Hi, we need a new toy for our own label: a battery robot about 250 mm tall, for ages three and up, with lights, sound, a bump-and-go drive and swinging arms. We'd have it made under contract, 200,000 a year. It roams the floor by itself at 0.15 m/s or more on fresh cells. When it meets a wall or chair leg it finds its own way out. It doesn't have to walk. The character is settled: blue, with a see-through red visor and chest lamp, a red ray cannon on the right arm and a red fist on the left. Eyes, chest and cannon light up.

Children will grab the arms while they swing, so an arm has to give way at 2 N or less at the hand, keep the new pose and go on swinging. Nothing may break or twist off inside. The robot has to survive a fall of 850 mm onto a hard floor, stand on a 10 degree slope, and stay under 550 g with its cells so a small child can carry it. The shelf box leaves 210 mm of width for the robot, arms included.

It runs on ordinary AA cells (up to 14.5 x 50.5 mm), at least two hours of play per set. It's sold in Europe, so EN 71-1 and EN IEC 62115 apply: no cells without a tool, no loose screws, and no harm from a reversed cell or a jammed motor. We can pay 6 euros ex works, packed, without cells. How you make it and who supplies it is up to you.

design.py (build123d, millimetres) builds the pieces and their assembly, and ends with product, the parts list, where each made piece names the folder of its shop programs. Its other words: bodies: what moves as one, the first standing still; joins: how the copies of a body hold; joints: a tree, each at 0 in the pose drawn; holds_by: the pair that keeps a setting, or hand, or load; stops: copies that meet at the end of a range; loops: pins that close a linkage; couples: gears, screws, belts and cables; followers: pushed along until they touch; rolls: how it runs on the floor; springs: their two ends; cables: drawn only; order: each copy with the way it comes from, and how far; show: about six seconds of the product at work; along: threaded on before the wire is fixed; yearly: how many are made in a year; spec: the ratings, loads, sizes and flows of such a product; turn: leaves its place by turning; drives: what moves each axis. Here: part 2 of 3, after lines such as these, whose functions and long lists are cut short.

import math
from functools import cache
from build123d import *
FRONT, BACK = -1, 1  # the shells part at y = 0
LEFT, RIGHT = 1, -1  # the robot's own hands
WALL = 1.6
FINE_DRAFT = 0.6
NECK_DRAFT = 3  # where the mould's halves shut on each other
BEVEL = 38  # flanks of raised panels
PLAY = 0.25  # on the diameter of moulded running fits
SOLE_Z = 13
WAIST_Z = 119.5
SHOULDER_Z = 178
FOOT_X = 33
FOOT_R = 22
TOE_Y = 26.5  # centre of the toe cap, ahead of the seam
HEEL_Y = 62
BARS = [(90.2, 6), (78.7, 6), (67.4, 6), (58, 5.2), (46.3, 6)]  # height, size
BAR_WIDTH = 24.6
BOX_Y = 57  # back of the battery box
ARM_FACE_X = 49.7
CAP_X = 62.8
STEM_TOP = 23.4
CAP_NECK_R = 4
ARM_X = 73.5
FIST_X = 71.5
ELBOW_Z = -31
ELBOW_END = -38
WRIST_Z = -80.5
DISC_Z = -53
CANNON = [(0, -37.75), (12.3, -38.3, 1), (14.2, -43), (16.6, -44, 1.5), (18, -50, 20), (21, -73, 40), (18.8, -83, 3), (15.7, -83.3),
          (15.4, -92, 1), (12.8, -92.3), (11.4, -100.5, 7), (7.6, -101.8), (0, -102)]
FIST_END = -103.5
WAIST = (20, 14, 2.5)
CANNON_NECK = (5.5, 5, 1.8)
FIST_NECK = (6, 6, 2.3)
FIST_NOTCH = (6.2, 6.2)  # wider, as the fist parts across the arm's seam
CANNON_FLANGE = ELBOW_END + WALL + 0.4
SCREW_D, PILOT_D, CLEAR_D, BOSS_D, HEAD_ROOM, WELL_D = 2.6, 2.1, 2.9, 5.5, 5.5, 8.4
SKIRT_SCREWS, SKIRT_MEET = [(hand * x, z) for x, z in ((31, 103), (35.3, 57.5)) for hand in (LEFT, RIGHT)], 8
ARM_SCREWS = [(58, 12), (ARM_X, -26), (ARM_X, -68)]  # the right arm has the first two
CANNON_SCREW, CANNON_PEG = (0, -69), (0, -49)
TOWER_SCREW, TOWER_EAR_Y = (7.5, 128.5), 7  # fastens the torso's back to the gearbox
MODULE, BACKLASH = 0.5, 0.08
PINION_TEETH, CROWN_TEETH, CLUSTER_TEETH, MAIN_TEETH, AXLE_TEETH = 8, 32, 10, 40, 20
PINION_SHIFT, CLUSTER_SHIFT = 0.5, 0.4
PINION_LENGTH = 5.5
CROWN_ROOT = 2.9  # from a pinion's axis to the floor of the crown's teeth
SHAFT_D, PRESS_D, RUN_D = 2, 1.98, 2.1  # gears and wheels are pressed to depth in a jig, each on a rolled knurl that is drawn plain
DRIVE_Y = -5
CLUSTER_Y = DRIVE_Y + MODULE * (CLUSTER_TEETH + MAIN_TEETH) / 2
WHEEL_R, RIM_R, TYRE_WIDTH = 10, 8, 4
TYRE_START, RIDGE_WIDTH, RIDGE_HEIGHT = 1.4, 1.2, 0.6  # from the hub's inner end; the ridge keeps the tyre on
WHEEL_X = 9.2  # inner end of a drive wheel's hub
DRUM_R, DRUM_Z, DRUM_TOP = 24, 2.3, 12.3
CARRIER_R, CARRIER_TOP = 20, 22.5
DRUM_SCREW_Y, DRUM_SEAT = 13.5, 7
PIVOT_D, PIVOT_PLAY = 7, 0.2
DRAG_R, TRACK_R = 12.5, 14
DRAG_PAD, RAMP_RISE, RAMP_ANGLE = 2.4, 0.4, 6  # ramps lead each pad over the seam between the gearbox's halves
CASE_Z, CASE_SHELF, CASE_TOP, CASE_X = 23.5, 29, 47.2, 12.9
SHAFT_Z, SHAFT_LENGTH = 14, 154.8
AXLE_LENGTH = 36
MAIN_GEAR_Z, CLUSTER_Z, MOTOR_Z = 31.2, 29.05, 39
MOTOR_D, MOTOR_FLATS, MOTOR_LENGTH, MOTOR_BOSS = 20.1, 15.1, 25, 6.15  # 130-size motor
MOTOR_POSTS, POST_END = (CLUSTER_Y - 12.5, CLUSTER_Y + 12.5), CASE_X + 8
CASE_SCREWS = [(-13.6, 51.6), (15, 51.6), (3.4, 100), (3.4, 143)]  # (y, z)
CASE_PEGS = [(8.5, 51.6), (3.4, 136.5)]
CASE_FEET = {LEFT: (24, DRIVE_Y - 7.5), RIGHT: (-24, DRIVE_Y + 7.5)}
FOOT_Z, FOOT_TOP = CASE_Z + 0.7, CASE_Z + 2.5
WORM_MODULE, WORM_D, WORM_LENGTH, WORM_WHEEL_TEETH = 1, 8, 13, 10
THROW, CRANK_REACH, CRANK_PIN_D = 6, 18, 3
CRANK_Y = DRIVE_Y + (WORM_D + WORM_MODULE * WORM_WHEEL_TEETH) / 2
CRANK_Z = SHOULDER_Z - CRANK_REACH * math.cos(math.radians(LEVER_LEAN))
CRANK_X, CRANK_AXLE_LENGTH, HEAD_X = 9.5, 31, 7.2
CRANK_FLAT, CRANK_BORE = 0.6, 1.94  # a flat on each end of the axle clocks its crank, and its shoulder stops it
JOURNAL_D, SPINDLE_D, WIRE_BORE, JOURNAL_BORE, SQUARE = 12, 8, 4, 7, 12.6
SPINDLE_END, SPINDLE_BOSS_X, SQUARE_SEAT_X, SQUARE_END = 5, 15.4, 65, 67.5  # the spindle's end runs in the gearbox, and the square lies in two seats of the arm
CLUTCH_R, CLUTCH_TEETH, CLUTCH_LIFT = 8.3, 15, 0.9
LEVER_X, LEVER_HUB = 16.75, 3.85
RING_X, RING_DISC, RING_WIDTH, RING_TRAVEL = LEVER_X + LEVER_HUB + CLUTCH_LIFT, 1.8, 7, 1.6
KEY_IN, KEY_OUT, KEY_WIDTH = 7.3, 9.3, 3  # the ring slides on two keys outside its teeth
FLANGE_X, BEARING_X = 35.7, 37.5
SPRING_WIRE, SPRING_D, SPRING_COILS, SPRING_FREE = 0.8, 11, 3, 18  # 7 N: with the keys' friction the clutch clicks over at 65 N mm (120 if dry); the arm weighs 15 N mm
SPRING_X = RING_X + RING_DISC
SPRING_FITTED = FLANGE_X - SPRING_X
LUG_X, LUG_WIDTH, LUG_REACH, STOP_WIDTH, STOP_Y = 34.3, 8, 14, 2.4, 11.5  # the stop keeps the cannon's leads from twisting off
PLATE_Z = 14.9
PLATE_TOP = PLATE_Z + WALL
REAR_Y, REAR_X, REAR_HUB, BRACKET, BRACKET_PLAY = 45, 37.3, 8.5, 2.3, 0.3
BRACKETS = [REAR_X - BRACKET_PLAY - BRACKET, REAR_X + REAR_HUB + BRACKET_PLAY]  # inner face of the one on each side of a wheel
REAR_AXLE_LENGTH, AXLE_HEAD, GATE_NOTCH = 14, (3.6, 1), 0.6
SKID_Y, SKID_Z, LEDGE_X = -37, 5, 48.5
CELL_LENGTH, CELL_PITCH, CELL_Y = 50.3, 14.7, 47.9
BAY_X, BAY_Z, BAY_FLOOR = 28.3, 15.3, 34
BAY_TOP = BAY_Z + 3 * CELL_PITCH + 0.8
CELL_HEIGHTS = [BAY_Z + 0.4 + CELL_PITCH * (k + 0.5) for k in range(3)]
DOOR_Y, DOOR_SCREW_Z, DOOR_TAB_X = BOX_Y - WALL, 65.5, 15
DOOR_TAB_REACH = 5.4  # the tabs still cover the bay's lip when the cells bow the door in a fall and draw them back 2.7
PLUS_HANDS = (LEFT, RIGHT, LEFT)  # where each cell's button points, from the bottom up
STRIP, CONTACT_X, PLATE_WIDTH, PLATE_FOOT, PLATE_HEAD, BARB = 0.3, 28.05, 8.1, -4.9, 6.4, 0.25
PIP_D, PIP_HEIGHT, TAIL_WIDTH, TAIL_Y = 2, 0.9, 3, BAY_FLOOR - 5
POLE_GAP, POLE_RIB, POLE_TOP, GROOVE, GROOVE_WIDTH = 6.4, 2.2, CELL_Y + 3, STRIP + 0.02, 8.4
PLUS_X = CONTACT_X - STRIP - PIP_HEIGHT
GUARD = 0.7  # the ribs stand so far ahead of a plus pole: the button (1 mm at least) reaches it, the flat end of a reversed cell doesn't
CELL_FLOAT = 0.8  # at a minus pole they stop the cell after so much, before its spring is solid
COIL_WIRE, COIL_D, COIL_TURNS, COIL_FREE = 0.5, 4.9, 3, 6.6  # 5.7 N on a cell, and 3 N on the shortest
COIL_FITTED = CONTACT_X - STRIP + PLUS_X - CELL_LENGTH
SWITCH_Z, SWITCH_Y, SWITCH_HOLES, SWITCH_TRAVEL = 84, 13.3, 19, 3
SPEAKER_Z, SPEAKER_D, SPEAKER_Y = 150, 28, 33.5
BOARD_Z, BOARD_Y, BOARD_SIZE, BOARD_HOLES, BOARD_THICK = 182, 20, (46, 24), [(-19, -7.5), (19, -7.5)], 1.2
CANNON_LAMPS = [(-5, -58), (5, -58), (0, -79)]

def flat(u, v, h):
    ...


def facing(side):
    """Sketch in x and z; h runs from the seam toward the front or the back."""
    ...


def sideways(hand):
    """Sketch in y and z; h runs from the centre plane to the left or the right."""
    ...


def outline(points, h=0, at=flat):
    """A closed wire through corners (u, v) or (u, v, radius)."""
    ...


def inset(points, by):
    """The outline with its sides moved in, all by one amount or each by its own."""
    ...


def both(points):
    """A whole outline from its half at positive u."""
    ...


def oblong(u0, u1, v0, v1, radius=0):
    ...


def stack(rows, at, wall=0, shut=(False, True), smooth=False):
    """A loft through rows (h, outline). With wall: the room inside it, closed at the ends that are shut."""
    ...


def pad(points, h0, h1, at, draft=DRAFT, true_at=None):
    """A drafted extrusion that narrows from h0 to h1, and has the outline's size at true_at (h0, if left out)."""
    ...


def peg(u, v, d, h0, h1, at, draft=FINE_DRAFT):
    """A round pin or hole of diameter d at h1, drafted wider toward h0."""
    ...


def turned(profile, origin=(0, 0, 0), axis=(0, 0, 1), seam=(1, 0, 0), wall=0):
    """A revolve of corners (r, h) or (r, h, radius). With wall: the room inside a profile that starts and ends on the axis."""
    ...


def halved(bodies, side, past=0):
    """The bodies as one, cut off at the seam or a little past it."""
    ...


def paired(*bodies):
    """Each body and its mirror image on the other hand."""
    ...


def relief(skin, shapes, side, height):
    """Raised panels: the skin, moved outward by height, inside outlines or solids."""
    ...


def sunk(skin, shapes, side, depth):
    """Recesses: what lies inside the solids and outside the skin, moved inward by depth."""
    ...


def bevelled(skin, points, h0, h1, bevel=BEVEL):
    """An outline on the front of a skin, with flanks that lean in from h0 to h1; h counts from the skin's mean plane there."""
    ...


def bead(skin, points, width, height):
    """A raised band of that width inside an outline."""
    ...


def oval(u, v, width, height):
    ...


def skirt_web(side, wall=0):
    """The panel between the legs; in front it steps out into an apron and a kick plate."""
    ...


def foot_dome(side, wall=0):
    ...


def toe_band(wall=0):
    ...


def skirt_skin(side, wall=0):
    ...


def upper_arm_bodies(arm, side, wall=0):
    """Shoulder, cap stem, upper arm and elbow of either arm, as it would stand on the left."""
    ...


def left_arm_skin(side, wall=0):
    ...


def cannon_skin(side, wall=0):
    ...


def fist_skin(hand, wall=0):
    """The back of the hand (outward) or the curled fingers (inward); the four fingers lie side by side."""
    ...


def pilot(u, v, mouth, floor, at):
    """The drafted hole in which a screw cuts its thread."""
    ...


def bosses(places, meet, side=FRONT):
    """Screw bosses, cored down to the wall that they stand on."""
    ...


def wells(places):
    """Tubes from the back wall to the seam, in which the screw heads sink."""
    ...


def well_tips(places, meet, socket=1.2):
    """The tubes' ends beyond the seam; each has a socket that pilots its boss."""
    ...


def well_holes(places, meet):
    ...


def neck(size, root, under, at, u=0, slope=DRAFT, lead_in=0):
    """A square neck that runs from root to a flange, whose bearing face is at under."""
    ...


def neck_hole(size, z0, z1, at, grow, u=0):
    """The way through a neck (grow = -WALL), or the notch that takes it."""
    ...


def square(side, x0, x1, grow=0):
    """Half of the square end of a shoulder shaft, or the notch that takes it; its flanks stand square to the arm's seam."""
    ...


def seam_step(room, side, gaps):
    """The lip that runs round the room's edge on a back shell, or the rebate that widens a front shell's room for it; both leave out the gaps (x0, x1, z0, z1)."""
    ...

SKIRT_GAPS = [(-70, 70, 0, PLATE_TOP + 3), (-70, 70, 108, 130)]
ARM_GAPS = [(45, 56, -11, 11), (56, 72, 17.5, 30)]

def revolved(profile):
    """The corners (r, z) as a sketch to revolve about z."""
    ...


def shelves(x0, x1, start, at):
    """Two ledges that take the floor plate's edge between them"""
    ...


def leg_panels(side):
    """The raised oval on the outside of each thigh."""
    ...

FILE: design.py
def make_skirt_front():
    at, inside = facing(FRONT), skirt_skin(FRONT, WALL)
    strap = [(FOOT_X + x, z) for x, z in both([(2.8, SOLE_Z + 0.3), (2.8, 20), (2, 21.5), (2, 34.5), (2.8, 36), (2.8, 42.6)])]
    with BuildPart() as room:
        add([inside, *seam_step(inside, FRONT, SKIRT_GAPS)])
        add([*bosses(SKIRT_SCREWS, SKIRT_MEET), *paired(*shelves(FOOT_X - 18, FOOT_X + 18, TOE_Y + FOOT_R - 5, at))], mode=Mode.SUBTRACT)
        add(paired(pad(oblong(LEDGE_X, 62, PLATE_TOP + 0.02, PLATE_TOP + 2), 70, -1, at, FINE_DRAFT, 38)), mode=Mode.SUBTRACT)  # rests on the floor plate's side
        add(neck_hole(WAIST, WAIST_Z - 5, WAIST_Z + 6, at, -WALL))
    with BuildPart() as skirt:
        add(skirt_skin(FRONT))
        add([*neck(WAIST, WAIST_Z - 1, WAIST_Z + WALL + 0.05, at, lead_in=0.5), *leg_panels(FRONT)])
        add([bead(skirt_web(FRONT), oval(0, z, BAR_WIDTH + 0.6, size + 0.6), 1.7, 0.7) for z, size in BARS])
        add(pad(oblong(-8.2, 8.2, 105.8, 111.2), 35, 33.9, at, BEVEL, 34.5), mode=Mode.SUBTRACT)  # window in the buckle
        dimples = [bevelled(foot_dome(FRONT), oval(FOOT_X + x, 29.3 - abs(x) / 9, 3.2, 8.4), 2, -1.5) for x in (-12, -7, 7, 12)]
        add(paired(*sunk(foot_dome(FRONT), dimples, FRONT, 0.7)), mode=Mode.SUBTRACT)
        add(paired(*relief(toe_band(), [pad(strap, 30, 60, at, FINE_DRAFT, 50)], FRONT, 0.7)))  # waisted strap on each toe band
        add(room.part, mode=Mode.SUBTRACT)
    return skirt.part


def bay_outline(grow=0):
    return oblong(-BAY_X - grow, BAY_X + grow, BAY_Z - grow, BAY_TOP + grow)


def door_outline(grow=0):
    return inset(both([(BAY_X, BAY_Z), (BAY_X, BAY_TOP), (4.8, BAY_TOP), (4.8, DOOR_SCREW_Z + 4.2, 3)]), -grow)


def tab_slots():
    return [pad(oblong(x - 3.2, x + 3.2, DOOR_Y - 2.4, DOOR_Y + 0.08), -60, BAY_Z + 0.5, flat, 0) for x in (-DOOR_TAB_X, DOOR_TAB_X)]


def pole_ribs(z, plus):
    """Two ribs on the bay's left wall that flank a pole: they stop the cell, and their grooves hold the contact's edges."""
    at, face = facing(BACK), PLUS_X - GUARD if plus else CELL_LENGTH - PLUS_X + CELL_FLOAT
    plans = [oblong(face, BAY_X + 1, *sorted((z + way * POLE_GAP / 2, z + way * (POLE_GAP / 2 + POLE_RIB)))) for way in (-1, 1)]
    slot = oblong(CONTACT_X - GROOVE, CONTACT_X, z - GROOVE_WIDTH / 2, z + GROOVE_WIDTH / 2)
    groove = stack([(CELL_Y + PLATE_FOOT, slot), (POLE_TOP - 1.6, inset(slot, [-0.07, -0.01, -0.07, -0.07])), (POLE_TOP + 0.2, inset(slot, [-0.4, -0.08, -0.4, -0.6]))], at)
    return [stack([(BAY_FLOOR - 1, inset(plan, -0.17)), (POLE_TOP - 0.8, plan), (POLE_TOP, inset(plan, [0.01, 0, 0.01, 0.3]))], at).cut(groove) for plan in plans]


def tail_window(z):
    """The funnel through which an end contact's tail leaves the bay's floor on the left."""
    window = oblong(CONTACT_X - 1.1, CONTACT_X, z - TAIL_WIDTH / 2 - 0.4, z + TAIL_WIDTH / 2 + 0.4)
    return stack([(BAY_FLOOR - 2, window), (BAY_FLOOR - 0.6, window), (BAY_FLOOR + 0.2, inset(window, [-0.6, 0, -0.6, -0.6]))], facing(BACK))


def on_hand(hand, body):
    return body if hand == LEFT else body.mirror(Plane.YZ)


# Each contact: its hand, and the height of its middle
LINK_CONTACTS = [(RIGHT, (CELL_HEIGHTS[1] + CELL_HEIGHTS[2]) / 2), (LEFT, (CELL_HEIGHTS[0] + CELL_HEIGHTS[1]) / 2)]
END_CONTACTS = [(LEFT, CELL_HEIGHTS[2]), (RIGHT, CELL_HEIGHTS[0])]


def make_skirt_back():
    """Battery bay, switch seat and wells"""
    at, switch_screws = facing(BACK), [(hand * SWITCH_HOLES / 2, SWITCH_Z) for hand in (LEFT, RIGHT)]
    inside = skirt_skin(BACK, WALL)
    nut = [(2.93 * math.cos(math.radians(a)), DOOR_SCREW_Z + 2.93 * math.sin(math.radians(a))) for a in range(0, 360, 60)]
    with BuildPart() as bay:
        add(pad(bay_outline(), BOX_Y + 3, BAY_FLOOR, at, FINE_DRAFT, DOOR_Y))
        for x in (-14, 14):  # saddles for the cells
            add(pad(oblong(x - 0.8, x + 0.8, 0, 70), BAY_FLOOR - 1, CELL_Y - 4.6, at, 1).cut(*(peg(CELL_Y, z, 14.6, -20, 20, sideways(LEFT), 0) for z in CELL_HEIGHTS)), mode=Mode.SUBTRACT)
        add([on_hand(hand, rib) for z, plus in zip(CELL_HEIGHTS, PLUS_HANDS) for hand in (LEFT, RIGHT) for rib in pole_ribs(z, hand == plus)], mode=Mode.SUBTRACT)
        add(pad(oblong(-4.8, 4.8, BAY_TOP - 1, DOOR_SCREW_Z + 4.2), DOOR_Y, BOX_Y + 1, at, 0) & pad(door_outline(), DOOR_Y - 1, BOX_Y + 2, at, 0))
        add(peg(0, DOOR_SCREW_Z, 5.6, BOX_Y, DOOR_Y - 0.9, at, 0))  # room for the screw's keeper
    with BuildPart() as room:
        add(inside)
        add(pad(oblong(-30, 30, 0, BAY_TOP + WALL), 70, BAY_FLOOR - WALL, at, FINE_DRAFT, BAY_FLOOR), mode=Mode.SUBTRACT)
        add(pad(oblong(-9, 9, 56, 75), 70, DOOR_Y - 4.4, at, 0), mode=Mode.SUBTRACT)
        add([*wells(SKIRT_SCREWS), *bosses(switch_screws, SWITCH_Y, BACK), *paired(*shelves(28, 56, HEEL_Y - 4.6, at))], mode=Mode.SUBTRACT)
        for x0, x1 in ((29.5, BRACKETS[0]), (BRACKETS[1] + 0.2, 56)):  # ledges that back the rear wheels' brackets
            add(paired(pad(oblong(x0, x1, PLATE_TOP + 0.02, PLATE_TOP + 2.1), 70, REAR_Y - 12, at, FINE_DRAFT, HEEL_Y - WALL)), mode=Mode.SUBTRACT)
        add(neck_hole(WAIST, WAIST_Z - 5, WAIST_Z + 6, at, -WALL))
    with BuildPart() as skirt:
        add(skirt_skin(BACK))
        add([*neck(WAIST, WAIST_Z - 1, WAIST_Z + WALL + 0.05, at, lead_in=0.5), *leg_panels(BACK)])
        add([room.part, bay.part], mode=Mode.SUBTRACT)
        add(well_tips(SKIRT_SCREWS, SKIRT_MEET))
        add([*well_holes(SKIRT_SCREWS, SKIRT_MEET), *tab_slots()], mode=Mode.SUBTRACT)
        add([pad(nut, DOOR_Y - 5, DOOR_Y - 2.4, at, 0), peg(0, DOOR_SCREW_Z, CLEAR_D, DOOR_Y - 3, BOX_Y, at, 0)], mode=Mode.SUBTRACT)
        add(pad(oblong(-3.6, 3.6, SWITCH_Z - 1.8, SWITCH_Z + 1.8), 17, 23, at, 0), mode=Mode.SUBTRACT)
        add([on_hand(hand, tail_window(z)) for hand, z in END_CONTACTS], mode=Mode.SUBTRACT)
        add(seam_step(inside, BACK, SKIRT_GAPS))
    return skirt.part


def make_battery_door():
    """Two tabs hook under the bay's lip; a captive screw holds the lug"""
    at = facing(BACK)
    with BuildPart() as door:
        add(pad(door_outline(-0.2), DOOR_Y, BOX_Y, at, 3))
        add([pad(oblong(x - 3, x + 3, BAY_Z - DOOR_TAB_REACH, BAY_Z + 2.4), DOOR_Y - 1.3, DOOR_Y, at, 0) for x in (-DOOR_TAB_X, DOOR_TAB_X)])
        add([pad(oblong(-20, 20, z - 0.65, z + 0.65), DOOR_Y + 0.5, DOOR_Y - 2, at, 1) for z in (CELL_HEIGHTS[1] - CELL_PITCH / 2, CELL_HEIGHTS[1] + CELL_PITCH / 2)])
        add(peg(0, DOOR_SCREW_Z, 2.7, DOOR_Y - 1, BOX_Y + 1, at, 0), mode=Mode.SUBTRACT)
    return door.part


def rear_axle_seat(grow=0):
    """The hole through both brackets of the left rear wheel, with a lead-in at its mouth."""
    r, mouth = PRESS_D / 2 + grow, BRACKETS[1] + BRACKET
    profile = [(0, BRACKETS[0] - 0.4), (r, BRACKETS[0] - 0.4), (r, mouth - 0.3), (r + 0.5, mouth + 0.2), (r + 0.5, 90), (0, 90)]
    return turned(profile, (0, REAR_Y, WHEEL_R), (1, 0, 0), (0, 0, 1))


def make_floor_plate():
    """Carries the gearbox, and each rear wheel between two brackets; its toes and heels lie between ledges of the skirt"""
    toe, heel, rib_x = -TOE_Y - 0.8, HEEL_Y - WALL - 0.3, BRACKETS[0] + BRACKET / 2
    edge = [(15, -27.6), (52.8, toe), (53.4, -8), (50.8, -6), (50.4, heel), (31.7, heel), (31.7, BAY_FLOOR - WALL - 0.3)]
    with BuildPart() as plate:
        with BuildSketch(Plane.XY.offset(PLATE_Z)):
            add(Face(outline(both(edge))))
            with Locations((FOOT_X, toe), (-FOOT_X, toe)):
                Circle(FOOT_R - 2.3)
            with Locations((0, DRIVE_Y)):
                Circle(CARRIER_R + 1, mode=Mode.SUBTRACT)
            with Locations(*((hand * (REAR_X + REAR_HUB / 2), REAR_Y) for hand in (LEFT, RIGHT))):
                RectangleRounded(REAR_HUB + 0.2, 2 * WHEEL_R, 1, mode=Mode.SUBTRACT)
        extrude(amount=WALL, dir=(0, 0, 1))
        add(paired(pad(oblong(rib_x - 0.7, rib_x + 0.7, -38, heel - 5), PLATE_TOP - 0.5, PLATE_TOP + 4.5, flat)))  # stiffeners
        add([pad(oblong(-rib_x, rib_x, y - 0.7, y + 0.7), PLATE_TOP - 0.5, PLATE_TOP + 3.5, flat) for y in (19, 30)])
        add([peg(x, y, BOSS_D, PLATE_TOP - 0.5, FOOT_Z, flat) for x, y in CASE_FEET.values()])
        add([pad(oblong(*sorted((x + 2 * hand, hand * (LEDGE_X - 1))), y - 0.7, y + 0.7), PLATE_TOP - 0.5, PLATE_TOP + 6.5, flat) for hand, (x, y) in CASE_FEET.items()])
        add(paired(*(pad(oblong(x, x + BRACKET, REAR_Y - 3.6, REAR_Y + 3.6), PLATE_Z + 0.5, WHEEL_R - 3, flat, FINE_DRAFT, WHEEL_R) for x in BRACKETS)))
        skid = [(SKID_Z, oblong(FOOT_X - 0.9, FOOT_X + 0.9, SKID_Y, SKID_Y + 14, 0.6)), (PLATE_Z + 0.5, oblong(FOOT_X - 1.05, FOOT_X + 1.05, SKID_Y - 1, SKID_Y + 15, 0.6))]
        add(paired(stack(skid, flat)))  # a tab under each foot, on which the robot stands a slope of 10 degrees
        add([pilot(x, y, FOOT_Z, PLATE_Z + 1, flat) for x, y in CASE_FEET.values()], mode=Mode.SUBTRACT)
        add(paired(rear_axle_seat()), mode=Mode.SUBTRACT)
    return plate.part


# ---------------------------------------------------------------- Arms: the origin is on the shoulder axis, and they hang plumb
def cap_seat(side, grow=0):
    r = CAP_NECK_R + 0.1 + grow
    return turned([(0, STEM_TOP - 3), (r, STEM_TOP - 3), (r, STEM_TOP + 2), (0, STEM_TOP + 2)], (CAP_X, 0, 0), seam=(0, -side, 0))


def arm_half(skin, side, screws, hand_neck, hand_x, hand_z, details):
    """One half of an arm as it stands on the left, with seats for shoulder shaft, cap and hand."""
    at, inside = facing(side), skin(side, WALL)
    step = seam_step(inside, side, [*ARM_GAPS, (50, 95, hand_z - 5, hand_z + 4.5)])
    with BuildPart() as room:
        add([inside, *step] if side == FRONT else inside)
        add([pad(oblong(SQUARE_SEAT_X, SQUARE_SEAT_X + 1.4, -10.5, 10.5), 30, -1, at, FINE_DRAFT, 0), *(bosses(screws, 0) if side == FRONT else wells(screws))], mode=Mode.SUBTRACT)
    with BuildPart() as arm:
        add(skin(side))
        add(details)
        add(room.part, mode=Mode.SUBTRACT)
        add([square(side, 45, SQUARE_END + 1, 0.06), neck_hole(hand_neck, hand_z - 3, hand_z + 3, at, 0.15, hand_x), cap_seat(side)], mode=Mode.SUBTRACT)
        if side == BACK:
            add([*step, *well_tips(screws, 0)])
            add(well_holes(screws, 0), mode=Mode.SUBTRACT)
    return arm.part


def right_arm_skin(side, wall=0):
    return halved(upper_arm_bodies(RIGHT, side, wall), side, wall / 4)


def make_left_arm_front():
    disc = [(0, 11), (6.9, 11), (6.4, 17.2, 0.5), (4.3, 17.4), (3.8, 16.8), (3, 16.8), (2.4, 17.6), (0, 17.7)]
    details = [turned(disc, (ARM_X - 0.5, 0, DISC_Z), (0, -1, 0), (0, 0, 1)), pad(oblong(ARM_X - 2, ARM_X + 2, ELBOW_END - 3.5, ELBOW_END + 1.5), 5, 12.4, facing(FRONT), 2)]
    return arm_half(left_arm_skin, FRONT, ARM_SCREWS, FIST_NOTCH, FIST_X, WRIST_Z, details)


def make_left_arm_back():
    return arm_half(left_arm_skin, BACK, ARM_SCREWS, FIST_NOTCH, FIST_X, WRIST_Z, [])


def make_right_arm_front():
    darts = [[(ARM_X + hand * 4, ELBOW_Z - 1.2), (ARM_X + hand * 10, ELBOW_Z + 0.4), (ARM_X + hand * 4, ELBOW_Z + 2)] for hand in (LEFT, RIGHT)]
    details = relief(upper_arm_bodies(RIGHT, FRONT)[3], [oval(ARM_X, ELBOW_Z + 0.4, 5.2, 5.2), *darts], FRONT, 0.6)
    with BuildPart() as arm:
        mirror(arm_half(right_arm_skin, FRONT, ARM_SCREWS[:2], CANNON_NECK, ARM_X, ELBOW_END, details), Plane.YZ)
    return arm.part


def make_right_arm_back():
    with BuildPart() as arm:
        mirror(arm_half(right_arm_skin, BACK, ARM_SCREWS[:2], CANNON_NECK, ARM_X, ELBOW_END, []), Plane.YZ)
    return arm.part


def make_shoulder_cap():
    """A mushroom with a raised disc on top; the arm's halves close round its neck and trap the flange. z = 0 is the top of the arm."""
    r, under = CAP_NECK_R, -WALL - 0.15
    outside = [(0, 10.2), (8, 10.1), (8.4, 9.7), (9.3, 9.7, 2), (14.6, 6.6, 9), (16.6, 0.7, 0.6)]
    inside = [(15, 0.7), (13.3, 5.6, 7), (8.9, 8.1), (r + 1.1, 8.3), (r + 1, 0.02), (r, 0.02), (r, under), (r + 0.95, under), (r + 0.9, under - 1.5), (r - 1.1, under - 1.5), (r - 1.25, 8.5), (0, 8.5)]
    with BuildPart() as cap:
        revolve(revolved(outside + inside), Axis.Z)
    return cap.part


def cannon_half(side):
    at = facing(side)
    with BuildPart() as room:
        add(cannon_skin(side, WALL))
        add(bosses([CANNON_SCREW], BOARD_THICK) + [peg(*CANNON_PEG, 3.2, 30, BOARD_THICK, at)] if side == FRONT else wells([CANNON_SCREW]) + [peg(*CANNON_PEG, 4.4, 30, -1, at)], mode=Mode.SUBTRACT)
        add(neck_hole(CANNON_NECK, ELBOW_END - 4, ELBOW_END + 6, at, -WALL))
    with BuildPart() as cannon:
        add(cannon_skin(side))
        add(neck(CANNON_NECK, ELBOW_END - 1, CANNON_FLANGE, at))
        add([pad(oblong(x - 1.9, x + 1.9, -104, -101, 0.9), 0, depth, at) for x, depth in ((-4.9, 4.5), (0, 6.6), (4.9, 4.5))])  # muzzles
        flutes = [oblong(x - 0.6, x + 0.6, -80, -47) for x in (-10, 10)]
        add(relief(turned(CANNON, seam=(0, -side, 0)), flutes, side, 0.5))
        if side == FRONT:
            crest = pad([(10, -46), (18.4, -47), (20.4, -53), (22.8, -64, 20), (23, -80, 14), (18.4, -90, 2), (10, -90.6)], -4, 4, lambda u, v, h: Vector(h, -u, v), 0)
            add(crest & pad(both([(2.7, -45), (2.7, -54), (2, -63), (1.3, -64), (1.3, -92)]), 12, 26, at))
        add(room.part, mode=Mode.SUBTRACT)
        if side == FRONT:
            add(peg(*CANNON_PEG, 2, BOARD_THICK + 1, -2, at, 0))
        else:
            add([*well_holes([CANNON_SCREW], 0), peg(*CANNON_PEG, 1.84, -1, 15, at)], mode=Mode.SUBTRACT)
    return cannon.part


def make_cannon_front():
    return cannon_half(FRONT)


def make_cannon_back():
    return cannon_half(BACK)


def fist_half(hand):
    at, pegs, middle = sideways(hand), [(y, FIST_END + 8.5) for y in (-5.2, 5.2)], FIST_END + 8.6
    with BuildPart() as room:
        add(fist_skin(hand, WALL))
        add([peg(y, z, 4.2 if hand == LEFT else 3, 20, -1, at) for y, z in pegs], mode=Mode.SUBTRACT)
        add(neck_hole(FIST_NECK, WRIST_Z - 4, WRIST_Z + 6, at, -WALL))
    with BuildPart() as fist:
        add(fist_skin(hand))
        add(neck(FIST_NECK, WRIST_Z - 1, WRIST_Z + WALL + 0.1, at))
        add([pad(oblong(y - 1.75, y + 1.75, middle - 4.6, middle + (4.4 if hand == LEFT else 1.5), 1.2), 7, 10.6, at, 3) for y in (-6.6, -2.2, 2.2, 6.6)])  # fingers
        if hand == RIGHT:
            add(pad([(-12.4, middle - 2, 1.5), (-8.8, middle - 2, 1.5), (-7.8, middle + 6, 1.5), (-11.6, middle + 6, 2)], 0, 8.2, at, 3))  # thumb
        add(room.part, mode=Mode.SUBTRACT)
        if hand == RIGHT:
            add([peg(y, z, 1.95, 1, -3, at, 1) for y, z in pegs])
        else:
            add([peg(y, z, 2, -1, 7.6, at) for y, z in pegs], mode=Mode.SUBTRACT)
    return fist.part


def make_fist_outer():
    return fist_half(LEFT)


def make_fist_inner():
    return fist_half(RIGHT)


# ---------------------------------------------------------------- Gearbox and gears
ON_END = (Align.CENTER, Align.CENTER, Align.MIN)


def spur(teeth, module, shift=0, addendum=1, backlash=BACKLASH):
    """An involute gear's outline, 20 degrees, with a tooth on +x."""
    pressure, pitch = math.radians(20), module * teeth / 2
    base, root, tip = pitch * math.cos(pressure), pitch - module * (1.25 - shift), pitch + module * (addendum + shift)
    involute = lambda a: math.tan(a) - a
    half = lambda r: (module * (math.pi / 2 + 2 * shift * math.tan(pressure)) - backlash) / (2 * pitch) + involute(pressure) - involute(math.acos(min(base / r, 1)))
    polar = lambda r, a: Vector(r * math.cos(a), r * math.sin(a))
    start, step, edges = max(base, root), 2 * math.pi / teeth, []
    for k in range(teeth):
        for way in (-1, 1):
            edges.append(Edge.make_three_point_arc(*(polar(r, k * step + way * half(r)) for r in (start, (start + tip) / 2, tip))))
            if root < base:
                edges.append(Edge.make_line(*(polar(r, k * step + way * half(base)) for r in (root, base))))
        edges.append(Edge.make_line(*(polar(tip, k * step + way * half(tip)) for way in (-1, 1))))
        edges.append(Edge.make_line(polar(root, k * step + half(start)), polar(root, (k + 1) * step - half(start))))
    return Face(Wire(edges))


def crown_teeth(teeth, floor):
    """Face teeth for the 8-tooth pinion, with a gap on +x; they get blunter toward the rim."""
    pitch = MODULE * teeth / 2
    at = lambda u, v, r: Vector(r, u, floor + v)
    rows = [(pitch + out, both([(foot, -0.2), (foot, 0.05), (tip, 1.05)])) for out, foot, tip in CROWN_FORM[teeth]]
    return [stack(rows, at).rotate(Axis.Z, (k + 0.5) * 360 / teeth) for k in range(teeth)]


# Sections of a crown tooth: distance outside the pitch circle, half width at the foot and at the tip
CROWN_FORM = {CROWN_TEETH: [(-0.1, 0.46, 0.14), (1.3, 0.66, 0.11)], AXLE_TEETH: [(-0.15, 0.47, 0.18), (1.15, 0.74, 0.15)]}


def bore(d, z0, z1, flare=0):
    """A shaft's bore along z with a lead-in at each end; flare is what its radius gains toward z1."""
    return turned([(0, z0), (d / 2 + 0.25, z0), (d / 2, z0 + 0.3), (d / 2 + flare, z1 - 0.3), (d / 2 + flare + 0.25, z1), (0, z1)])


def make_pinion():
    with BuildPart() as pinion:
        extrude(spur(PINION_TEETH, MODULE, PINION_SHIFT, 0.75), PINION_LENGTH, dir=(0, 0, 1))
        add(bore(PRESS_D, 0, PINION_LENGTH), mode=Mode.SUBTRACT)
    return pinion.part


def make_cluster_gear():
    """A crown for the motor's pinion, with a pinion under it; it runs free on a pin."""
    floor, top = MOTOR_Z - CROWN_ROOT - CLUSTER_Z, 41.9 - CLUSTER_Z
    with BuildPart() as gear:
        extrude(spur(CLUSTER_TEETH, MODULE, CLUSTER_SHIFT, 0.85), floor - 1, dir=(0, 0, 1))
        revolve(revolved([(0, floor - 1.4), (9.4, floor - 1.4), (9.4, floor), (2.6, floor), (2.5, top), (0, top)]), Axis.Z)
        add(crown_teeth(CROWN_TEETH, floor))
        add(bore(RUN_D, 0, top), mode=Mode.SUBTRACT)
    return gear.part


MAIN_GEAR_HUB = 7


def make_main_gear():
    with BuildPart() as gear:
        extrude(spur(MAIN_TEETH, MODULE, -CLUSTER_SHIFT, 1.1), 2.8, dir=(0, 0, 1))
        revolve(revolved([(2.6, 2.8), (2.7, 1.6), (7.5, 1.6), (7.6, 2.8)]), Axis.Z, mode=Mode.SUBTRACT)
        Cone(2.6, 2.5, MAIN_GEAR_HUB, align=ON_END)
        add(bore(PRESS_D, 0, MAIN_GEAR_HUB), mode=Mode.SUBTRACT)
    return gear.part


AXLE_CROWN_HUB = 4.8  # it bears on its hanger, which sets the depth of the mesh


def make_axle_crown_gear():
    """z = 0 is the floor of the teeth."""
    with BuildPart() as gear:
        revolve(revolved([(0, -AXLE_CROWN_HUB), (2.5, -AXLE_CROWN_HUB), (2.6, -1.4), (6.2, -1.4), (6.2, 0), (2.5, 0), (2.4, 1.5), (0, 1.5)]), Axis.Z)
        add(crown_teeth(AXLE_TEETH, 0))
        add(bore(PRESS_D, -AXLE_CROWN_HUB, 1.5), mode=Mode.SUBTRACT)
    return gear.part


def make_worm():
    """Single start, right hand, with a gap on +x at its middle. Where the mould parts, the flanks are relieved straight along x, so that it draws."""
    lead, root, tip = math.pi * WORM_MODULE, WORM_D / 2 - 1.2 * WORM_MODULE, WORM_D / 2 + 0.8 * WORM_MODULE
    width = lambda r: lead / 4 + 0.1 + (r - WORM_D / 2) * math.tan(math.radians(20))
    gap = revolved([(root, -width(root)), (tip + 0.2, -width(tip + 0.2)), (tip + 0.2, width(tip + 0.2)), (root, width(root))])
    groove = Solid.sweep(gap, Wire([Edge.make_helix(lead, lead, WORM_D / 2)]), is_frenet=True)
    floor, crest = root - 0.3, tip + 0.2
    relieved = [(floor, -width(floor) - 0.13), (crest, -width(crest) - 0.07), (crest, width(crest) + 0.07), (floor, width(floor) + 0.13)]
    with BuildPart() as worm:
        revolve(revolved([(0, -WORM_LENGTH / 2), (root - 0.3, -WORM_LENGTH / 2), (tip, 1.4 - WORM_LENGTH / 2), (tip, WORM_LENGTH / 2 - 1.4),
                          (root - 0.3, WORM_LENGTH / 2), (0, WORM_LENGTH / 2)]).rotate(Axis.Z, 45), Axis.Z)
        for turn in range(-3, 3):
            add(groove.moved(Location((0, 0, turn * lead))), mode=Mode.SUBTRACT)
        for way, rise in ((1, 0.25), (-1, -0.25)):
            add([pad([(way * y, z + (turn + rise) * lead) for y, z in relieved], -5, 5, sideways(LEFT), 0) for turn in range(-2, 3)], mode=Mode.SUBTRACT)
        add(bore(PRESS_D, -WORM_LENGTH / 2, WORM_LENGTH / 2), mode=Mode.SUBTRACT)
    return worm.part


WORM_WHEEL_HUB = HEAD_X - WALL - 0.7


def make_worm_wheel():
    with BuildPart() as wheel:
        extrude(spur(WORM_WHEEL_TEETH, WORM_MODULE, 0, 0.95, 0.22), 1.75, dir=(0, 0, 1), both=True)
        revolve(revolved([(0, -WORM_WHEEL_HUB), (2.5, -WORM_WHEEL_HUB), (2.6, 0), (2.5, WORM_WHEEL_HUB), (0, WORM_WHEEL_HUB)]), Axis.Z)
        add(bore(PRESS_D, -WORM_WHEEL_HUB, WORM_WHEEL_HUB), mode=Mode.SUBTRACT)
    return wheel.part


def make_crank():
    with BuildPart() as crank:
        revolve(revolved([(0, 0), (2.6, 0), (2.7, 4.9), (8.3, 4.9), (8.3, 6.5), (0, 6.5)]), Axis.Z)
        revolve(revolved([(0, 6), (CRANK_PIN_D / 2 + 0.02, 6), (CRANK_PIN_D / 2 - 0.03, 10.4), (CRANK_PIN_D / 2 - 0.4, 10.8), (0, 10.8)]).moved(Location((THROW, 0, 0))), Axis((THROW, 0, 0), (0, 0, 1)))
        add(bore(CRANK_BORE, 0, 6.5).cut(pad(oblong(CRANK_FLAT - 0.02, 2, -2, 2), -1, 7, flat, 0)), mode=Mode.SUBTRACT)  # its flat faces the pin
    return crank.part


def clutch_teeth(floor, way):
    """V teeth on a face, one of them on +x; way is 1 if they point up."""
    half = math.tan(math.pi / CLUTCH_TEETH)
    rows = [(r, both([(0.9 * r * half, -0.2), (0.9 * r * half, 0), (0.1 * r * half - 0.02, CLUTCH_LIFT - 0.02)])) for r in (5.4, 7.9)]
    return [stack(rows, lambda u, v, r: Vector(r, u, floor + way * v)).rotate(Axis.Z, k * 360 / CLUTCH_TEETH) for k in range(CLUTCH_TEETH)]


def make_lever():
    """Turns freely on the shoulder shaft; the crank's pin runs in its slot."""
    with BuildPart() as lever:
        with BuildSketch():
            Circle(CLUTCH_R)
            with Locations((CRANK_REACH - 2.25, 0)):
                SlotCenterToCenter(2 * THROW + 7.5, CRANK_PIN_D + 4.4)
            with Locations((CRANK_REACH, 0)):
                SlotCenterToCenter(2 * THROW + 3, CRANK_PIN_D + PLAY, mode=Mode.SUBTRACT)
        extrude(amount=2.5)
        Cone(CLUTCH_R, CLUTCH_R - 0.1, LEVER_HUB, align=ON_END)
        add(clutch_teeth(LEVER_HUB, 1))
        add(bore(SPINDLE_D + PLAY, 0, LEVER_HUB), mode=Mode.SUBTRACT)
    return lever.part

def make_clutch_ring():
    """A toothed cup that seats the spring, and slides on the shaft's two keys."""
    with BuildPart() as ring:
        revolve(revolved([(0, 0), (KEY_OUT + 0.1, 0), (KEY_OUT, RING_WIDTH), (KEY_IN + 0.5, RING_WIDTH), (KEY_IN + 0.4, RING_DISC), (0, RING_DISC)]), Axis.Z)
        add(clutch_teeth(0, -1))
        slot = oblong(-2 * KEY_OUT, 2 * KEY_OUT, -(KEY_WIDTH + PLAY) / 2, (KEY_WIDTH + PLAY) / 2)
        add(stack([(RING_DISC, slot), (RING_WIDTH - 0.6, inset(slot, -0.05)), (RING_WIDTH + 0.2, inset(slot, -0.55))], flat), mode=Mode.SUBTRACT)
        add(bore(SPINDLE_D + PLAY, 0, RING_DISC), mode=Mode.SUBTRACT)
    return ring.part


def make_shoulder_shaft():
    """From the inside out: spindle with clip groove, spring flange with two keys and stop lug, journal, and the square with its collar that the arm traps."""
    r, j, along = SPINDLE_D / 2, JOURNAL_D / 2, dict(axis=(1, 0, 0), seam=(0, 0, 1))
    profile = [(0, SPINDLE_END), (r - 0.6, SPINDLE_END), (r, SPINDLE_END + 0.8), (r, LEVER_X - 0.8), (3, LEVER_X - 0.78), (3, LEVER_X + 0.1), (r, LEVER_X + 0.12), (r, FLANGE_X - 0.03),
               (KEY_OUT + 0.2, FLANGE_X + 0.06), (KEY_OUT + 0.2, BEARING_X - 0.25), (j, BEARING_X - 0.15), (j, ARM_FACE_X + 1), (0, ARM_FACE_X + 1)]
    collar = ARM_FACE_X + WALL + 0.35
    way = [(0, SPINDLE_END), (WIRE_BORE / 2 + 0.15, SPINDLE_END), (WIRE_BORE / 2 - 0.15, BEARING_X + 1), (JOURNAL_BORE / 2 - 0.1, BEARING_X + 3.5), (JOURNAL_BORE / 2 + 0.15, SQUARE_END), (0, SQUARE_END)]
    with BuildPart() as shaft:
        add(turned(profile, **along))
        add(turned([(0, collar - 0.1), (9.5, collar + 0.05), (9.5, collar + 1.4), (0, collar + 1.55)], **along))
        for side in (FRONT, BACK):
            add([square(side, ARM_FACE_X - 0.05, SQUARE_END), pad(oblong(LUG_X, BEARING_X - 0.3, -LUG_REACH, -6.6), 0, LUG_WIDTH / 2, facing(side), FINE_DRAFT)])
            add([pad(oblong(SPRING_X + RING_TRAVEL, FLANGE_X + 0.5, *sorted((hand * KEY_IN, hand * KEY_OUT))), 0, KEY_WIDTH / 2, facing(side), FINE_DRAFT) for hand in (-1, 1)])
        add(turned(way, **along), mode=Mode.SUBTRACT)
    return shaft.part


def coil(d, wire, length):
    with BuildPart() as spring:
        Cylinder(d / 2, length, align=ON_END)
        Cylinder(d / 2 - wire, length, align=ON_END, mode=Mode.SUBTRACT)
    return spring.part


def make_clutch_spring():
    return coil(SPRING_D, SPRING_WIRE, SPRING_FITTED)


YOKE_R = SPINDLE_D / 2 + 1.8
YOKE_TOP = SHOULDER_Z + YOKE_R + 0.3


def lead_way(hand, grow=0):
    """The room between the two spindles' ends, open at the top for the cannon's lead."""
    half = YOKE_R - WALL + 0.3 + grow
    return pad(oblong(-half, half, CRANK_Z + 8.4, SHOULDER_Z + 12), -1, HEAD_X - WALL + grow, sideways(hand), NECK_DRAFT / 3, 0)


def gearbox_half(hand):
    """Gear chamber, tower, worm head and the inner bearing of a shoulder shaft, split through the main shaft and the cluster's pin."""
    at, front, back = sideways(hand), DRIVE_Y - TRACK_R, CLUSTER_Y + 15.6
    chamber, tower = oblong(front, back, CASE_Z, CASE_TOP, 2), oblong(DRIVE_Y - 4, DRIVE_Y + 4, CASE_TOP - 1, CRANK_Z - 7)
    head = oblong(DRIVE_Y - 7.2, CRANK_Y + 8.4, CRANK_Z - 8.3, CRANK_Z + 8.3, 2.5)
    floors = [(CASE_Z + WALL, CASE_SHELF - WALL), (CASE_SHELF, 42.2), (43.7, CASE_TOP - WALL)]
    ear_x, ear_z = TOWER_SCREW
    lugs = [oblong(front + 2, 18.6, CASE_TOP - 1, 55.2, 2.5), oblong(DRIVE_Y, 7, 96.4, 103.6, 2.5), oblong(DRIVE_Y, TOWER_EAR_Y, ear_z - 6, 146.6, 2.5)]
    yoke = oblong(-YOKE_R - 0.3, YOKE_R + 0.3, CRANK_Z + 7, YOKE_TOP)
    foot_x, foot_y = CASE_FEET[hand]
    with BuildPart() as case:
        add([pad(chamber, 0, CASE_X, at), pad(tower, 0, 4, at), pad(head, 0, HEAD_X, at), *(pad(lug, 0, WALL, at, 0) for lug in lugs)])
        add(peg(CRANK_Y, CRANK_Z, 5.4, HEAD_X - 1, CRANK_X - 0.2, at, 2))
        add(pad(oblong(front, DRIVE_Y + TRACK_R, CASE_Z, CASE_Z + WALL + 0.3), 0, TRACK_R, at))  # track for the turntable's pads
        add([pad(yoke, 0, HEAD_X, at), peg(0, SHOULDER_Z, 2 * YOKE_R - 0.2, HEAD_X - 1, SPINDLE_BOSS_X, at)])
        add(pad(oblong(foot_y - 3.4, foot_y + 3.4, FOOT_Z, FOOT_TOP), CASE_X - 1, abs(foot_x) + 3.4, at, FINE_DRAFT, abs(foot_x)))
        add([pad(oblong(y - 0.75, y + 0.75, FOOT_Z + 1, FOOT_Z + 6), CASE_X - 1, abs(foot_x) - 3.2, at, FINE_DRAFT) for y in (foot_y - 2.4, foot_y + 2.4)])
        if hand == LEFT:
            add([peg(y, z, BOSS_D, 1, 8.3, at) for y, z in CASE_SCREWS] + [peg(y, MOTOR_Z, BOSS_D, CASE_X - 1, POST_END, at) for y in MOTOR_POSTS])
            add([peg(y, z, 2, 1, -WALL, at, 0) for y, z in CASE_PEGS])
            add(pad(oblong(TOWER_EAR_Y - WALL, TOWER_EAR_Y - 0.06, ear_z - 3.4, ear_z + 3.4), 1, ear_x + 3, at, FINE_DRAFT, ear_x))  # forked ear for the tower screw
            add(pad(oblong(ear_x - CLEAR_D / 2, ear_x + 6, ear_z - CLEAR_D / 2 - 0.1, ear_z + CLEAR_D / 2 + 0.1, 1.4), 3, TOWER_EAR_Y + 1, facing(BACK), 0), mode=Mode.SUBTRACT)
        add([pad(oblong(front + WALL, back - WALL, z0, z1), -1, CASE_X - WALL, at, FINE_DRAFT, 0) for z0, z1 in floors], mode=Mode.SUBTRACT)
        add([pad(oblong(DRIVE_Y - 2.2, DRIVE_Y + 2.2, CASE_TOP, CRANK_Z - 8.3), -1, 2.2, at, 0), pad(inset(head, WALL), -1, HEAD_X - WALL, at, FINE_DRAFT, 0)], mode=Mode.SUBTRACT)
        r = (SPINDLE_D + PLAY) / 2
        spindle = [(0, SPINDLE_END), (r, SPINDLE_END), (r + 0.09, SPINDLE_BOSS_X - 0.6), (r + 0.7, SPINDLE_BOSS_X + 0.1), (0, SPINDLE_BOSS_X + 0.1)]
        add([lead_way(hand), turned(spindle, (0, 0, SHOULDER_Z), (hand, 0, 0), (0, 0, 1))], mode=Mode.SUBTRACT)
        half_bores = [(DRIVE_Y, PIVOT_D + PIVOT_PLAY, CASE_Z - 1, CASE_SHELF + 1), (DRIVE_Y, RUN_D, 41, CASE_TOP + 1), (DRIVE_Y, RUN_D, CRANK_Z - 10, SHAFT_Z + SHAFT_LENGTH + 0.6), (CLUSTER_Y, SHAFT_D + 0.04, CASE_SHELF - 2.5, 44.5)]
        add([turned([(0, z0), (d / 2, z0), (d / 2, z1), (0, z1)], (0, y, 0), seam=(-hand, 0, 0)) for y, d, z0, z1 in half_bores], mode=Mode.SUBTRACT)
        add([peg(CRANK_Y, CRANK_Z, RUN_D, 0, 15, at, 0), peg(foot_x, foot_y, CLEAR_D, FOOT_Z - 1, FOOT_TOP + 1, flat, 0)], mode=Mode.SUBTRACT)
        if hand == LEFT:
            add([pilot(y, z, 0, 7.1, at) for y, z in CASE_SCREWS] + [pilot(y, MOTOR_Z, POST_END, CASE_X - 0.3, at) for y in MOTOR_POSTS], mode=Mode.SUBTRACT)
            add(peg(CLUSTER_Y, MOTOR_Z, MOTOR_BOSS + 0.15, 10, CASE_X + 1, at, 0), mode=Mode.SUBTRACT)  # centres the boss of the 130-size motor
        else:
            add([peg(y, z, CLEAR_D, -1, 3, at, 0) for y, z in CASE_SCREWS] + [peg(y, z, 2.08, -1, 3, at, 0) for y, z in CASE_PEGS], mode=Mode.SUBTRACT)
    return case.part


def make_gearbox_left():
    return gearbox_half(LEFT)


def make_gearbox_right():
    return gearbox_half(RIGHT)


def motor_section(grow=0):
    """The 130-size can: round, with two flats."""
    r, w = MOTOR_D / 2 + grow, MOTOR_FLATS / 2 + grow
    reach = math.sqrt(r * r - w * w)
    return Face(Wire([Edge.make_three_point_arc((reach, -w), (r, 0), (reach, w)), Edge.make_line((reach, w), (-reach, w)),
                      Edge.make_three_point_arc((-reach, w), (-r, 0), (-reach, -w)), Edge.make_line((-reach, -w), (reach, -w))]))


def make_motor_cap():
    """Clamps the motor against the gearbox; z = 0 lies on the posts."""
    deep, span = CASE_X + MOTOR_LENGTH - POST_END, MOTOR_POSTS[1] - MOTOR_POSTS[0]
    with BuildPart() as cap:
        with BuildSketch():
            SlotCenterToCenter(span, 7, rotation=90)
            with Locations((0, span / 2), (0, -span / 2)):
                Circle(CLEAR_D / 2, mode=Mode.SUBTRACT)
        extrude(amount=WALL)
        extrude(motor_section(1.8), deep + WALL, dir=(0, 0, 1), taper=FINE_DRAFT)
        extrude(motor_section(0.26), deep, dir=(0, 0, 1), taper=FINE_DRAFT, mode=Mode.SUBTRACT)
        with BuildSketch(Plane.XY.offset(deep)):
            SlotOverall(17.5, 10.4)
        extrude(amount=WALL, mode=Mode.SUBTRACT)
    return cap.part


# ---------------------------------------------------------------- Turntable and wheels
DRUM_FLOOR = DRUM_Z + 1.3
HANGER_X = WHEEL_X - 0.85  # middle of the ribs that carry the wheel axle
WHEEL_SLOT = (WHEEL_X + 0.3, WHEEL_X + TYRE_WIDTH + 2.6)
RIDGE_Z = TYRE_START + (TYRE_WIDTH - RIDGE_WIDTH) / 2
NOSE_Z, PIVOT_Z = SHAFT_Z + PINION_LENGTH + 0.6, CASE_Z - 0.5  # the pivot's lower end, and its shoulder, which runs clear


def make_wheel_carrier():
    """The turntable: a bell on a hollow pivot, which guides the shaft next to its pinion and whose lip keeps it in the gearbox.
    Two drag pads, ahead of and behind the axle, carry the robot and let both wheels find the floor"""
    top, p = CARRIER_TOP, PIVOT_D / 2
    profile = [(RUN_D / 2, NOSE_Z + 0.3), (RUN_D / 2 + 0.3, NOSE_Z), (2.6, NOSE_Z), (2.8, top - 1.5), (CARRIER_R - 2.2, top - 1.5), (CARRIER_R - 1.55, top - 2.2), (CARRIER_R - 1.3, DRUM_FLOOR), (CARRIER_R + 0.2, DRUM_FLOOR), (CARRIER_R, top - 1.3),
               (CARRIER_R - 1.3, top), (6, top), (5.8, PIVOT_Z), (p, PIVOT_Z), (p, CASE_SHELF + 0.2), (5, CASE_SHELF + 0.2), (5, CASE_SHELF + 1.4), (RUN_D / 2 + 0.15, CASE_SHELF + 1.4)]
    screws = [(0, way * DRUM_SCREW_Y) for way in (-1, 1)]
    half, run = DRAG_PAD / 2, RAMP_RISE / math.tan(math.radians(RAMP_ANGLE))
    land = oblong(-half, half, DRAG_R - half, DRAG_R + half)
    ramps = inset(land, [-0.05, -run, -0.05, -run])
    drag_pad = stack([(top - 0.2, inset(ramps, -0.1)), (CASE_Z - RAMP_RISE, ramps), (CASE_Z, land)], flat)
    with BuildPart() as carrier:
        revolve(revolved(profile), Axis.Z)
        add([drag_pad, drag_pad.mirror(Plane.XZ)])
        add(paired(pad(oblong(HANGER_X - 0.6, HANGER_X + 0.6, -5, 5), top - 1, 7, flat, FINE_DRAFT, WHEEL_R)))
        add(pad(oblong(-12, 12, -RUN_D / 2, RUN_D / 2), 5, WHEEL_R, flat, 0).fuse(peg(0, WHEEL_R - 0.03, RUN_D, -12, 12, sideways(LEFT), 0)), mode=Mode.SUBTRACT)
        add([peg(x, y, BOSS_D, top - 1, DRUM_SEAT + WALL, flat) for x, y in screws])
        add([pilot(x, y, DRUM_SEAT + WALL, top - 1.6, flat) for x, y in screws], mode=Mode.SUBTRACT)
    return carrier.part


def make_drum():
    """The cup under the skirt; it closes the carrier and keeps the axle in its notches."""
    screws = [(0, way * DRUM_SCREW_Y) for way in (-1, 1)]
    with BuildPart() as drum:
        revolve(revolved([(0, DRUM_Z), (DRUM_R - 0.2, DRUM_Z, 1.5), (DRUM_R, DRUM_TOP), (DRUM_R - 1.5, DRUM_TOP), (DRUM_R - 1.7, DRUM_FLOOR, 0.5), (0, DRUM_FLOOR)]), Axis.Z)
        add([peg(x, y, WELL_D - 0.3, DRUM_FLOOR - 0.5, DRUM_SEAT + WALL, flat) for x, y in screws])
        add(paired(pad(oblong(HANGER_X - 0.65, HANGER_X + 0.65, -0.9, 0.9), DRUM_FLOOR - 0.5, WHEEL_R - 1.15, flat)))
        add([peg(x, y, HEAD_ROOM - 0.1, DRUM_Z - 1, DRUM_SEAT, flat, 1) for x, y in screws] + [peg(x, y, CLEAR_D, DRUM_SEAT - 1, DRUM_SEAT + 3, flat, 0) for x, y in screws], mode=Mode.SUBTRACT)
        add(paired(pad(oblong(*WHEEL_SLOT, -8.8, 8.8, 0.8), DRUM_Z - 1, DRUM_FLOOR + 1, flat, 0)), mode=Mode.SUBTRACT)
    return drum.part


def wheel(hole, flare=0):
    """A rim with a ridge round its middle, over which the tyre is stretched."""
    start, end, low, high = TYRE_START, TYRE_START + TYRE_WIDTH, RIDGE_Z, RIDGE_Z + RIDGE_WIDTH
    with BuildPart() as rim:
        revolve(revolved([(0, 0), (2.55, 0), (2.6, low), (RIM_R - 1.35, low), (RIM_R - 1.3, start), (RIM_R, start), (RIM_R, low), (RIM_R + RIDGE_HEIGHT, low), (RIM_R + RIDGE_HEIGHT, high),
                          (RIM_R, high), (RIM_R, end), (RIM_R - 1.3, end), (RIM_R - 1.35, high + 0.2), (2.6, high + 0.2), (2.5, 8.6), (0, 8.6)]), Axis.Z)
        add(bore(hole, 0, 8.6, flare), mode=Mode.SUBTRACT)
    return rim.part


def make_drive_wheel():
    return wheel(PRESS_D)


def make_idle_wheel():
    return wheel(RUN_D + 0.02, 0.08)


def make_tyre():
    """Three in a hundred smaller than its rim, with a groove for the ridge."""
    seat, low = 0.97 * RIM_R, RIDGE_Z - TYRE_START
    groove = [(seat, low + RIDGE_WIDTH), (seat + RIDGE_HEIGHT, low + RIDGE_WIDTH), (seat + RIDGE_HEIGHT, low), (seat, low)]
    with BuildPart() as tyre:
        revolve(revolved([(seat, 0), (WHEEL_R, 0, 0.8), (WHEEL_R, TYRE_WIDTH, 0.8), (seat, TYRE_WIDTH), *groove]), Axis.Z)
    return tyre.part


def make_rear_wheel():
    with BuildPart() as rim:
        revolve(revolved([(0, 0), (2.6, 0), (2.7, 2), (WHEEL_R, 2, 0.8), (WHEEL_R - 0.06, 7.5, 0.6), (WHEEL_R - 1.5, 7.5), (WHEEL_R - 1.6, 3.5), (2.6, 3.5), (2.5, REAR_HUB), (0, REAR_HUB)]), Axis.Z)
        add(bore(RUN_D + 0.02, 0, REAR_HUB, 0.08), mode=Mode.SUBTRACT)
        add(pad(oblong(0, 4, -0.9, 0.9), -0.2, GATE_NOTCH, flat, 10), mode=Mode.SUBTRACT)  # sinks the gate below the face that runs on the bracket
    return rim.part


def steel_shaft(length):
    with BuildPart() as shaft:
        Cylinder(SHAFT_D / 2, length, align=ON_END)
        chamfer(shaft.edges().filter_by(GeomType.CIRCLE), 0.3)
    return shaft.part


def make_main_shaft():
    return steel_shaft(SHAFT_LENGTH)


def make_wheel_axle():
    return steel_shaft(AXLE_LENGTH)


def make_crank_axle():
    """Its two flats face opposite ways, so that the cranks go on half a turn apart."""
    seat = CRANK_AXLE_LENGTH / 2 - CRANK_X
    with BuildPart() as axle:
        add(steel_shaft(CRANK_AXLE_LENGTH))
        add(pad(oblong(CRANK_FLAT, 2, -2, 2), -1, seat, flat, 0), mode=Mode.SUBTRACT)
        add(pad(oblong(-2, -CRANK_FLAT, -2, 2), CRANK_AXLE_LENGTH - seat, CRANK_AXLE_LENGTH + 1, flat, 0), mode=Mode.SUBTRACT)
    return axle.part


def rear_axle_profile():
    r, (d, tall) = SHAFT_D / 2, AXLE_HEAD
    return [(0, -REAR_AXLE_LENGTH), (r - 0.3, -REAR_AXLE_LENGTH), (r, 0.3 - REAR_AXLE_LENGTH), (r, 0), (d / 2, 0), (d / 2, tall - 0.3), (d / 2 - 0.3, tall), (0, tall)]


def make_rear_axle():
    """A headed pin, pressed home through both brackets, on which one wheel runs free; z = 0 is under its head."""
    with BuildPart() as axle:
        revolve(revolved(rear_axle_profile()), Axis.Z)
    return axle.part


# ---------------------------------------------------------------- Contacts and boards
def plate_edge(x, way):
    """One edge of a pole's plate at x, from its foot up: a lead-in, then a barb that bites into the groove."""
    edge = x + way * PLATE_WIDTH / 2
    return [(edge - way * 0.5, PLATE_FOOT), (edge, PLATE_FOOT + 1), (edge, -1.4), (edge + way * BARB, 0), (edge + way * BARB, 1), (edge, 1)]


def contact_poles(poles):
    return [(k - (poles - 1) / 2) * CELL_PITCH for k in range(poles)]


def contact_blank(poles):
    """Half of the outline: one plate with a solder tail, or two that a bridge joins above the ribs."""
    x, tail, bridge = contact_poles(poles)[-1], TAIL_Y - CELL_Y, POLE_TOP - CELL_Y + 0.4
    start = [(TAIL_WIDTH / 2 - 0.6, tail), (TAIL_WIDTH / 2, tail + 1.2), (TAIL_WIDTH / 2, PLATE_FOOT)] if poles == 1 else [(x - PLATE_WIDTH / 2, bridge), *plate_edge(x, -1)[::-1]]
    return [*start, *plate_edge(x, 1), (x + PLATE_WIDTH / 2, PLATE_HEAD)]


def contact(poles):
    """A steel plate with a pip on each pole, which meets a cell's button or centres a spring."""
    with BuildPart() as plate:
        with BuildSketch():
            add(Face(outline(both(contact_blank(poles)))))
        extrude(amount=STRIP, dir=(0, 0, 1))
        for z, mode in ((STRIP, Mode.ADD), (0, Mode.SUBTRACT)):
            with Locations(*((x, 0, z) for x in contact_poles(poles))):
                Cone(PIP_D / 2 + PIP_HEIGHT, PIP_D / 2, PIP_HEIGHT, align=ON_END, mode=mode)
    return plate.part


def make_end_contact():
    return contact(1)


def make_link_contact():
    return contact(2)


def make_contact_spring():
    return coil(COIL_D, COIL_WIRE, COIL_FITTED)


def make_sound_board():
    with BuildPart() as board:
        with BuildSketch():
            Rectangle(*BOARD_SIZE)
            with Locations(*BOARD_HOLES):
                Circle(CLEAR_D / 2, mode=Mode.SUBTRACT)
        extrude(amount=BOARD_THICK)
    return board.part


CANNON_BOARD = (-9, 9, -86, -45)  # its edges in x and z
LEAD_PITCH, LEAD_HOLE, CANNON_PEG_HOLE = 2.54, 0.9, 2.2


def make_cannon_board():
    x0, x1, z0, z1 = CANNON_BOARD
    with BuildPart() as board:
        with BuildSketch():
            with Locations((0, (z0 + z1) / 2)):
                Rectangle(x1 - x0, z1 - z0)
            with Locations(CANNON_SCREW):
                Circle(CLEAR_D / 2, mode=Mode.SUBTRACT)
            with Locations(CANNON_PEG):
                Circle(CANNON_PEG_HOLE / 2, mode=Mode.SUBTRACT)
            with Locations(*CANNON_LAMPS), GridLocations(LEAD_PITCH, 0, 2, 1):
                Circle(LEAD_HOLE / 2, mode=Mode.SUBTRACT)
        extrude(amount=BOARD_THICK)
    return board.part


# ---------------------------------------------------------------- Bought parts
def make_motor():
    with BuildPart() as motor:
        extrude(motor_section(), MOTOR_LENGTH, dir=(0, 0, -1))
        Cylinder(MOTOR_BOSS / 2, 1.6, align=ON_END)
        with Locations((0, 0, -MOTOR_LENGTH - 2)):
            Cylinder(5, 2, align=ON_END)
            with Locations((7, 0, -1), (-7, 0, -1)):
                Box(0.4, 2, 3, align=ON_END)
            with Locations((0, 0, -1.2)):
                Cylinder(2.2, 1.2, align=ON_END)
                Box(14, 0.5, 0.5, align=ON_END)
        with Locations((0, 0, -22)):
            Cylinder(SHAFT_D / 2 + 0.02, 24, align=ON_END, mode=Mode.SUBTRACT)
    return motor.part


def make_motor_shaft():
    with BuildPart() as shaft:
        with Locations((0, 0, -22)):
            Cylinder(SHAFT_D / 2, 31.5, align=ON_END)
    return shaft.part


def tapping_screw(length):
    r = SCREW_D / 2
    with BuildPart() as screw:
        revolve(revolved([(0, -length), (0.25, -length), (r, 2.08 - length), (r, 0), (2.45, 0), (2.45, 1.25), (1.65, 2.16), (0, 2.16)]), Axis.Z)
        with Locations((0, 0, 1.2)):
            Box(2.6, 0.6, 2, align=ON_END, mode=Mode.SUBTRACT)
            Box(0.6, 2.6, 2, align=ON_END, mode=Mode.SUBTRACT)
    return screw.part


def make_door_screw():
    with BuildPart() as screw:
        revolve(revolved([(0, -8), (0.95, -8), (1.25, -7.7), (1.25, 0), (2.5, 0), (2.5, 0.94), (1.45, 2.1), (0, 2.1)]), Axis.Z)
        with Locations((0, 0, 1.1)):
            Box(2.6, 0.6, 2, align=ON_END, mode=Mode.SUBTRACT)
            Box(0.6, 2.6, 2, align=ON_END, mode=Mode.SUBTRACT)
    return screw.part


def make_screw_keeper():
    with BuildPart() as washer:
        revolve(revolved(oblong(1.22, 2.5, 0, 0.5)), Axis.Z)
    return washer.part


def make_door_nut():
    with BuildPart() as nut:
        with BuildSketch():
            RegularPolygon(2.5, 6, major_radius=False)
            Circle(1.25, mode=Mode.SUBTRACT)
        extrude(amount=2)
    return nut.part


def make_cluster_pin():
    with BuildPart() as pin:
        Cylinder(SHAFT_D / 2, 20, align=ON_END)
        chamfer(pin.edges().filter_by(GeomType.CIRCLE), 0.2)
    return pin.part


def make_shaft_clip():
    with BuildPart() as clip:
        with BuildSketch():
            Circle(6)
            Circle(3, mode=Mode.SUBTRACT)
            Polygon((0, -2.63), (1.5, -2.63), (7, -3.6), (7, 3.6), (1.5, 2.63), (0, 2.63), align=None, mode=Mode.SUBTRACT)
        extrude(amount=0.7)
    return clip.part


def make_cell():
    with BuildPart() as cell:
        revolve(revolved([(0, 0), (6.75, 0), (7.15, 0.5), (7.15, 48.6), (6.75, 49.1), (2.55, 49.1), (2.55, CELL_LENGTH), (0, CELL_LENGTH)]), Axis.Z)
    return cell.part


def lamp(d, tall):
    with BuildPart() as led:
        revolve(revolved([(0, 0), (d / 2 + 0.4, 0), (d / 2 + 0.4, 1), (d / 2, 1), (d / 2, tall, d / 2), (0, tall)]), Axis.Z)
        with Locations((0, 0, -4)), GridLocations(LEAD_PITCH, 0, 2, 1):
            Box(0.5, 0.5, 4, align=ON_END)
    return led.part


def make_speaker():
    """z = 0 is the face of its rim; the magnet and two tags lie behind."""
    r = SPEAKER_D / 2
    with BuildPart() as speaker:
        revolve(revolved([(0, 0.6), (5, 1.4), (r - 1.5, 0.4), (r - 1.5, 0), (r, 0), (r, 2), (8, 3), (7.5, 5), (0, 5)]), Axis.Z)
        with Locations((3, 10.5, 2), (-3, 10.5, 2)):
            Box(2.5, 2.5, 1.2, align=ON_END)
    return speaker.part
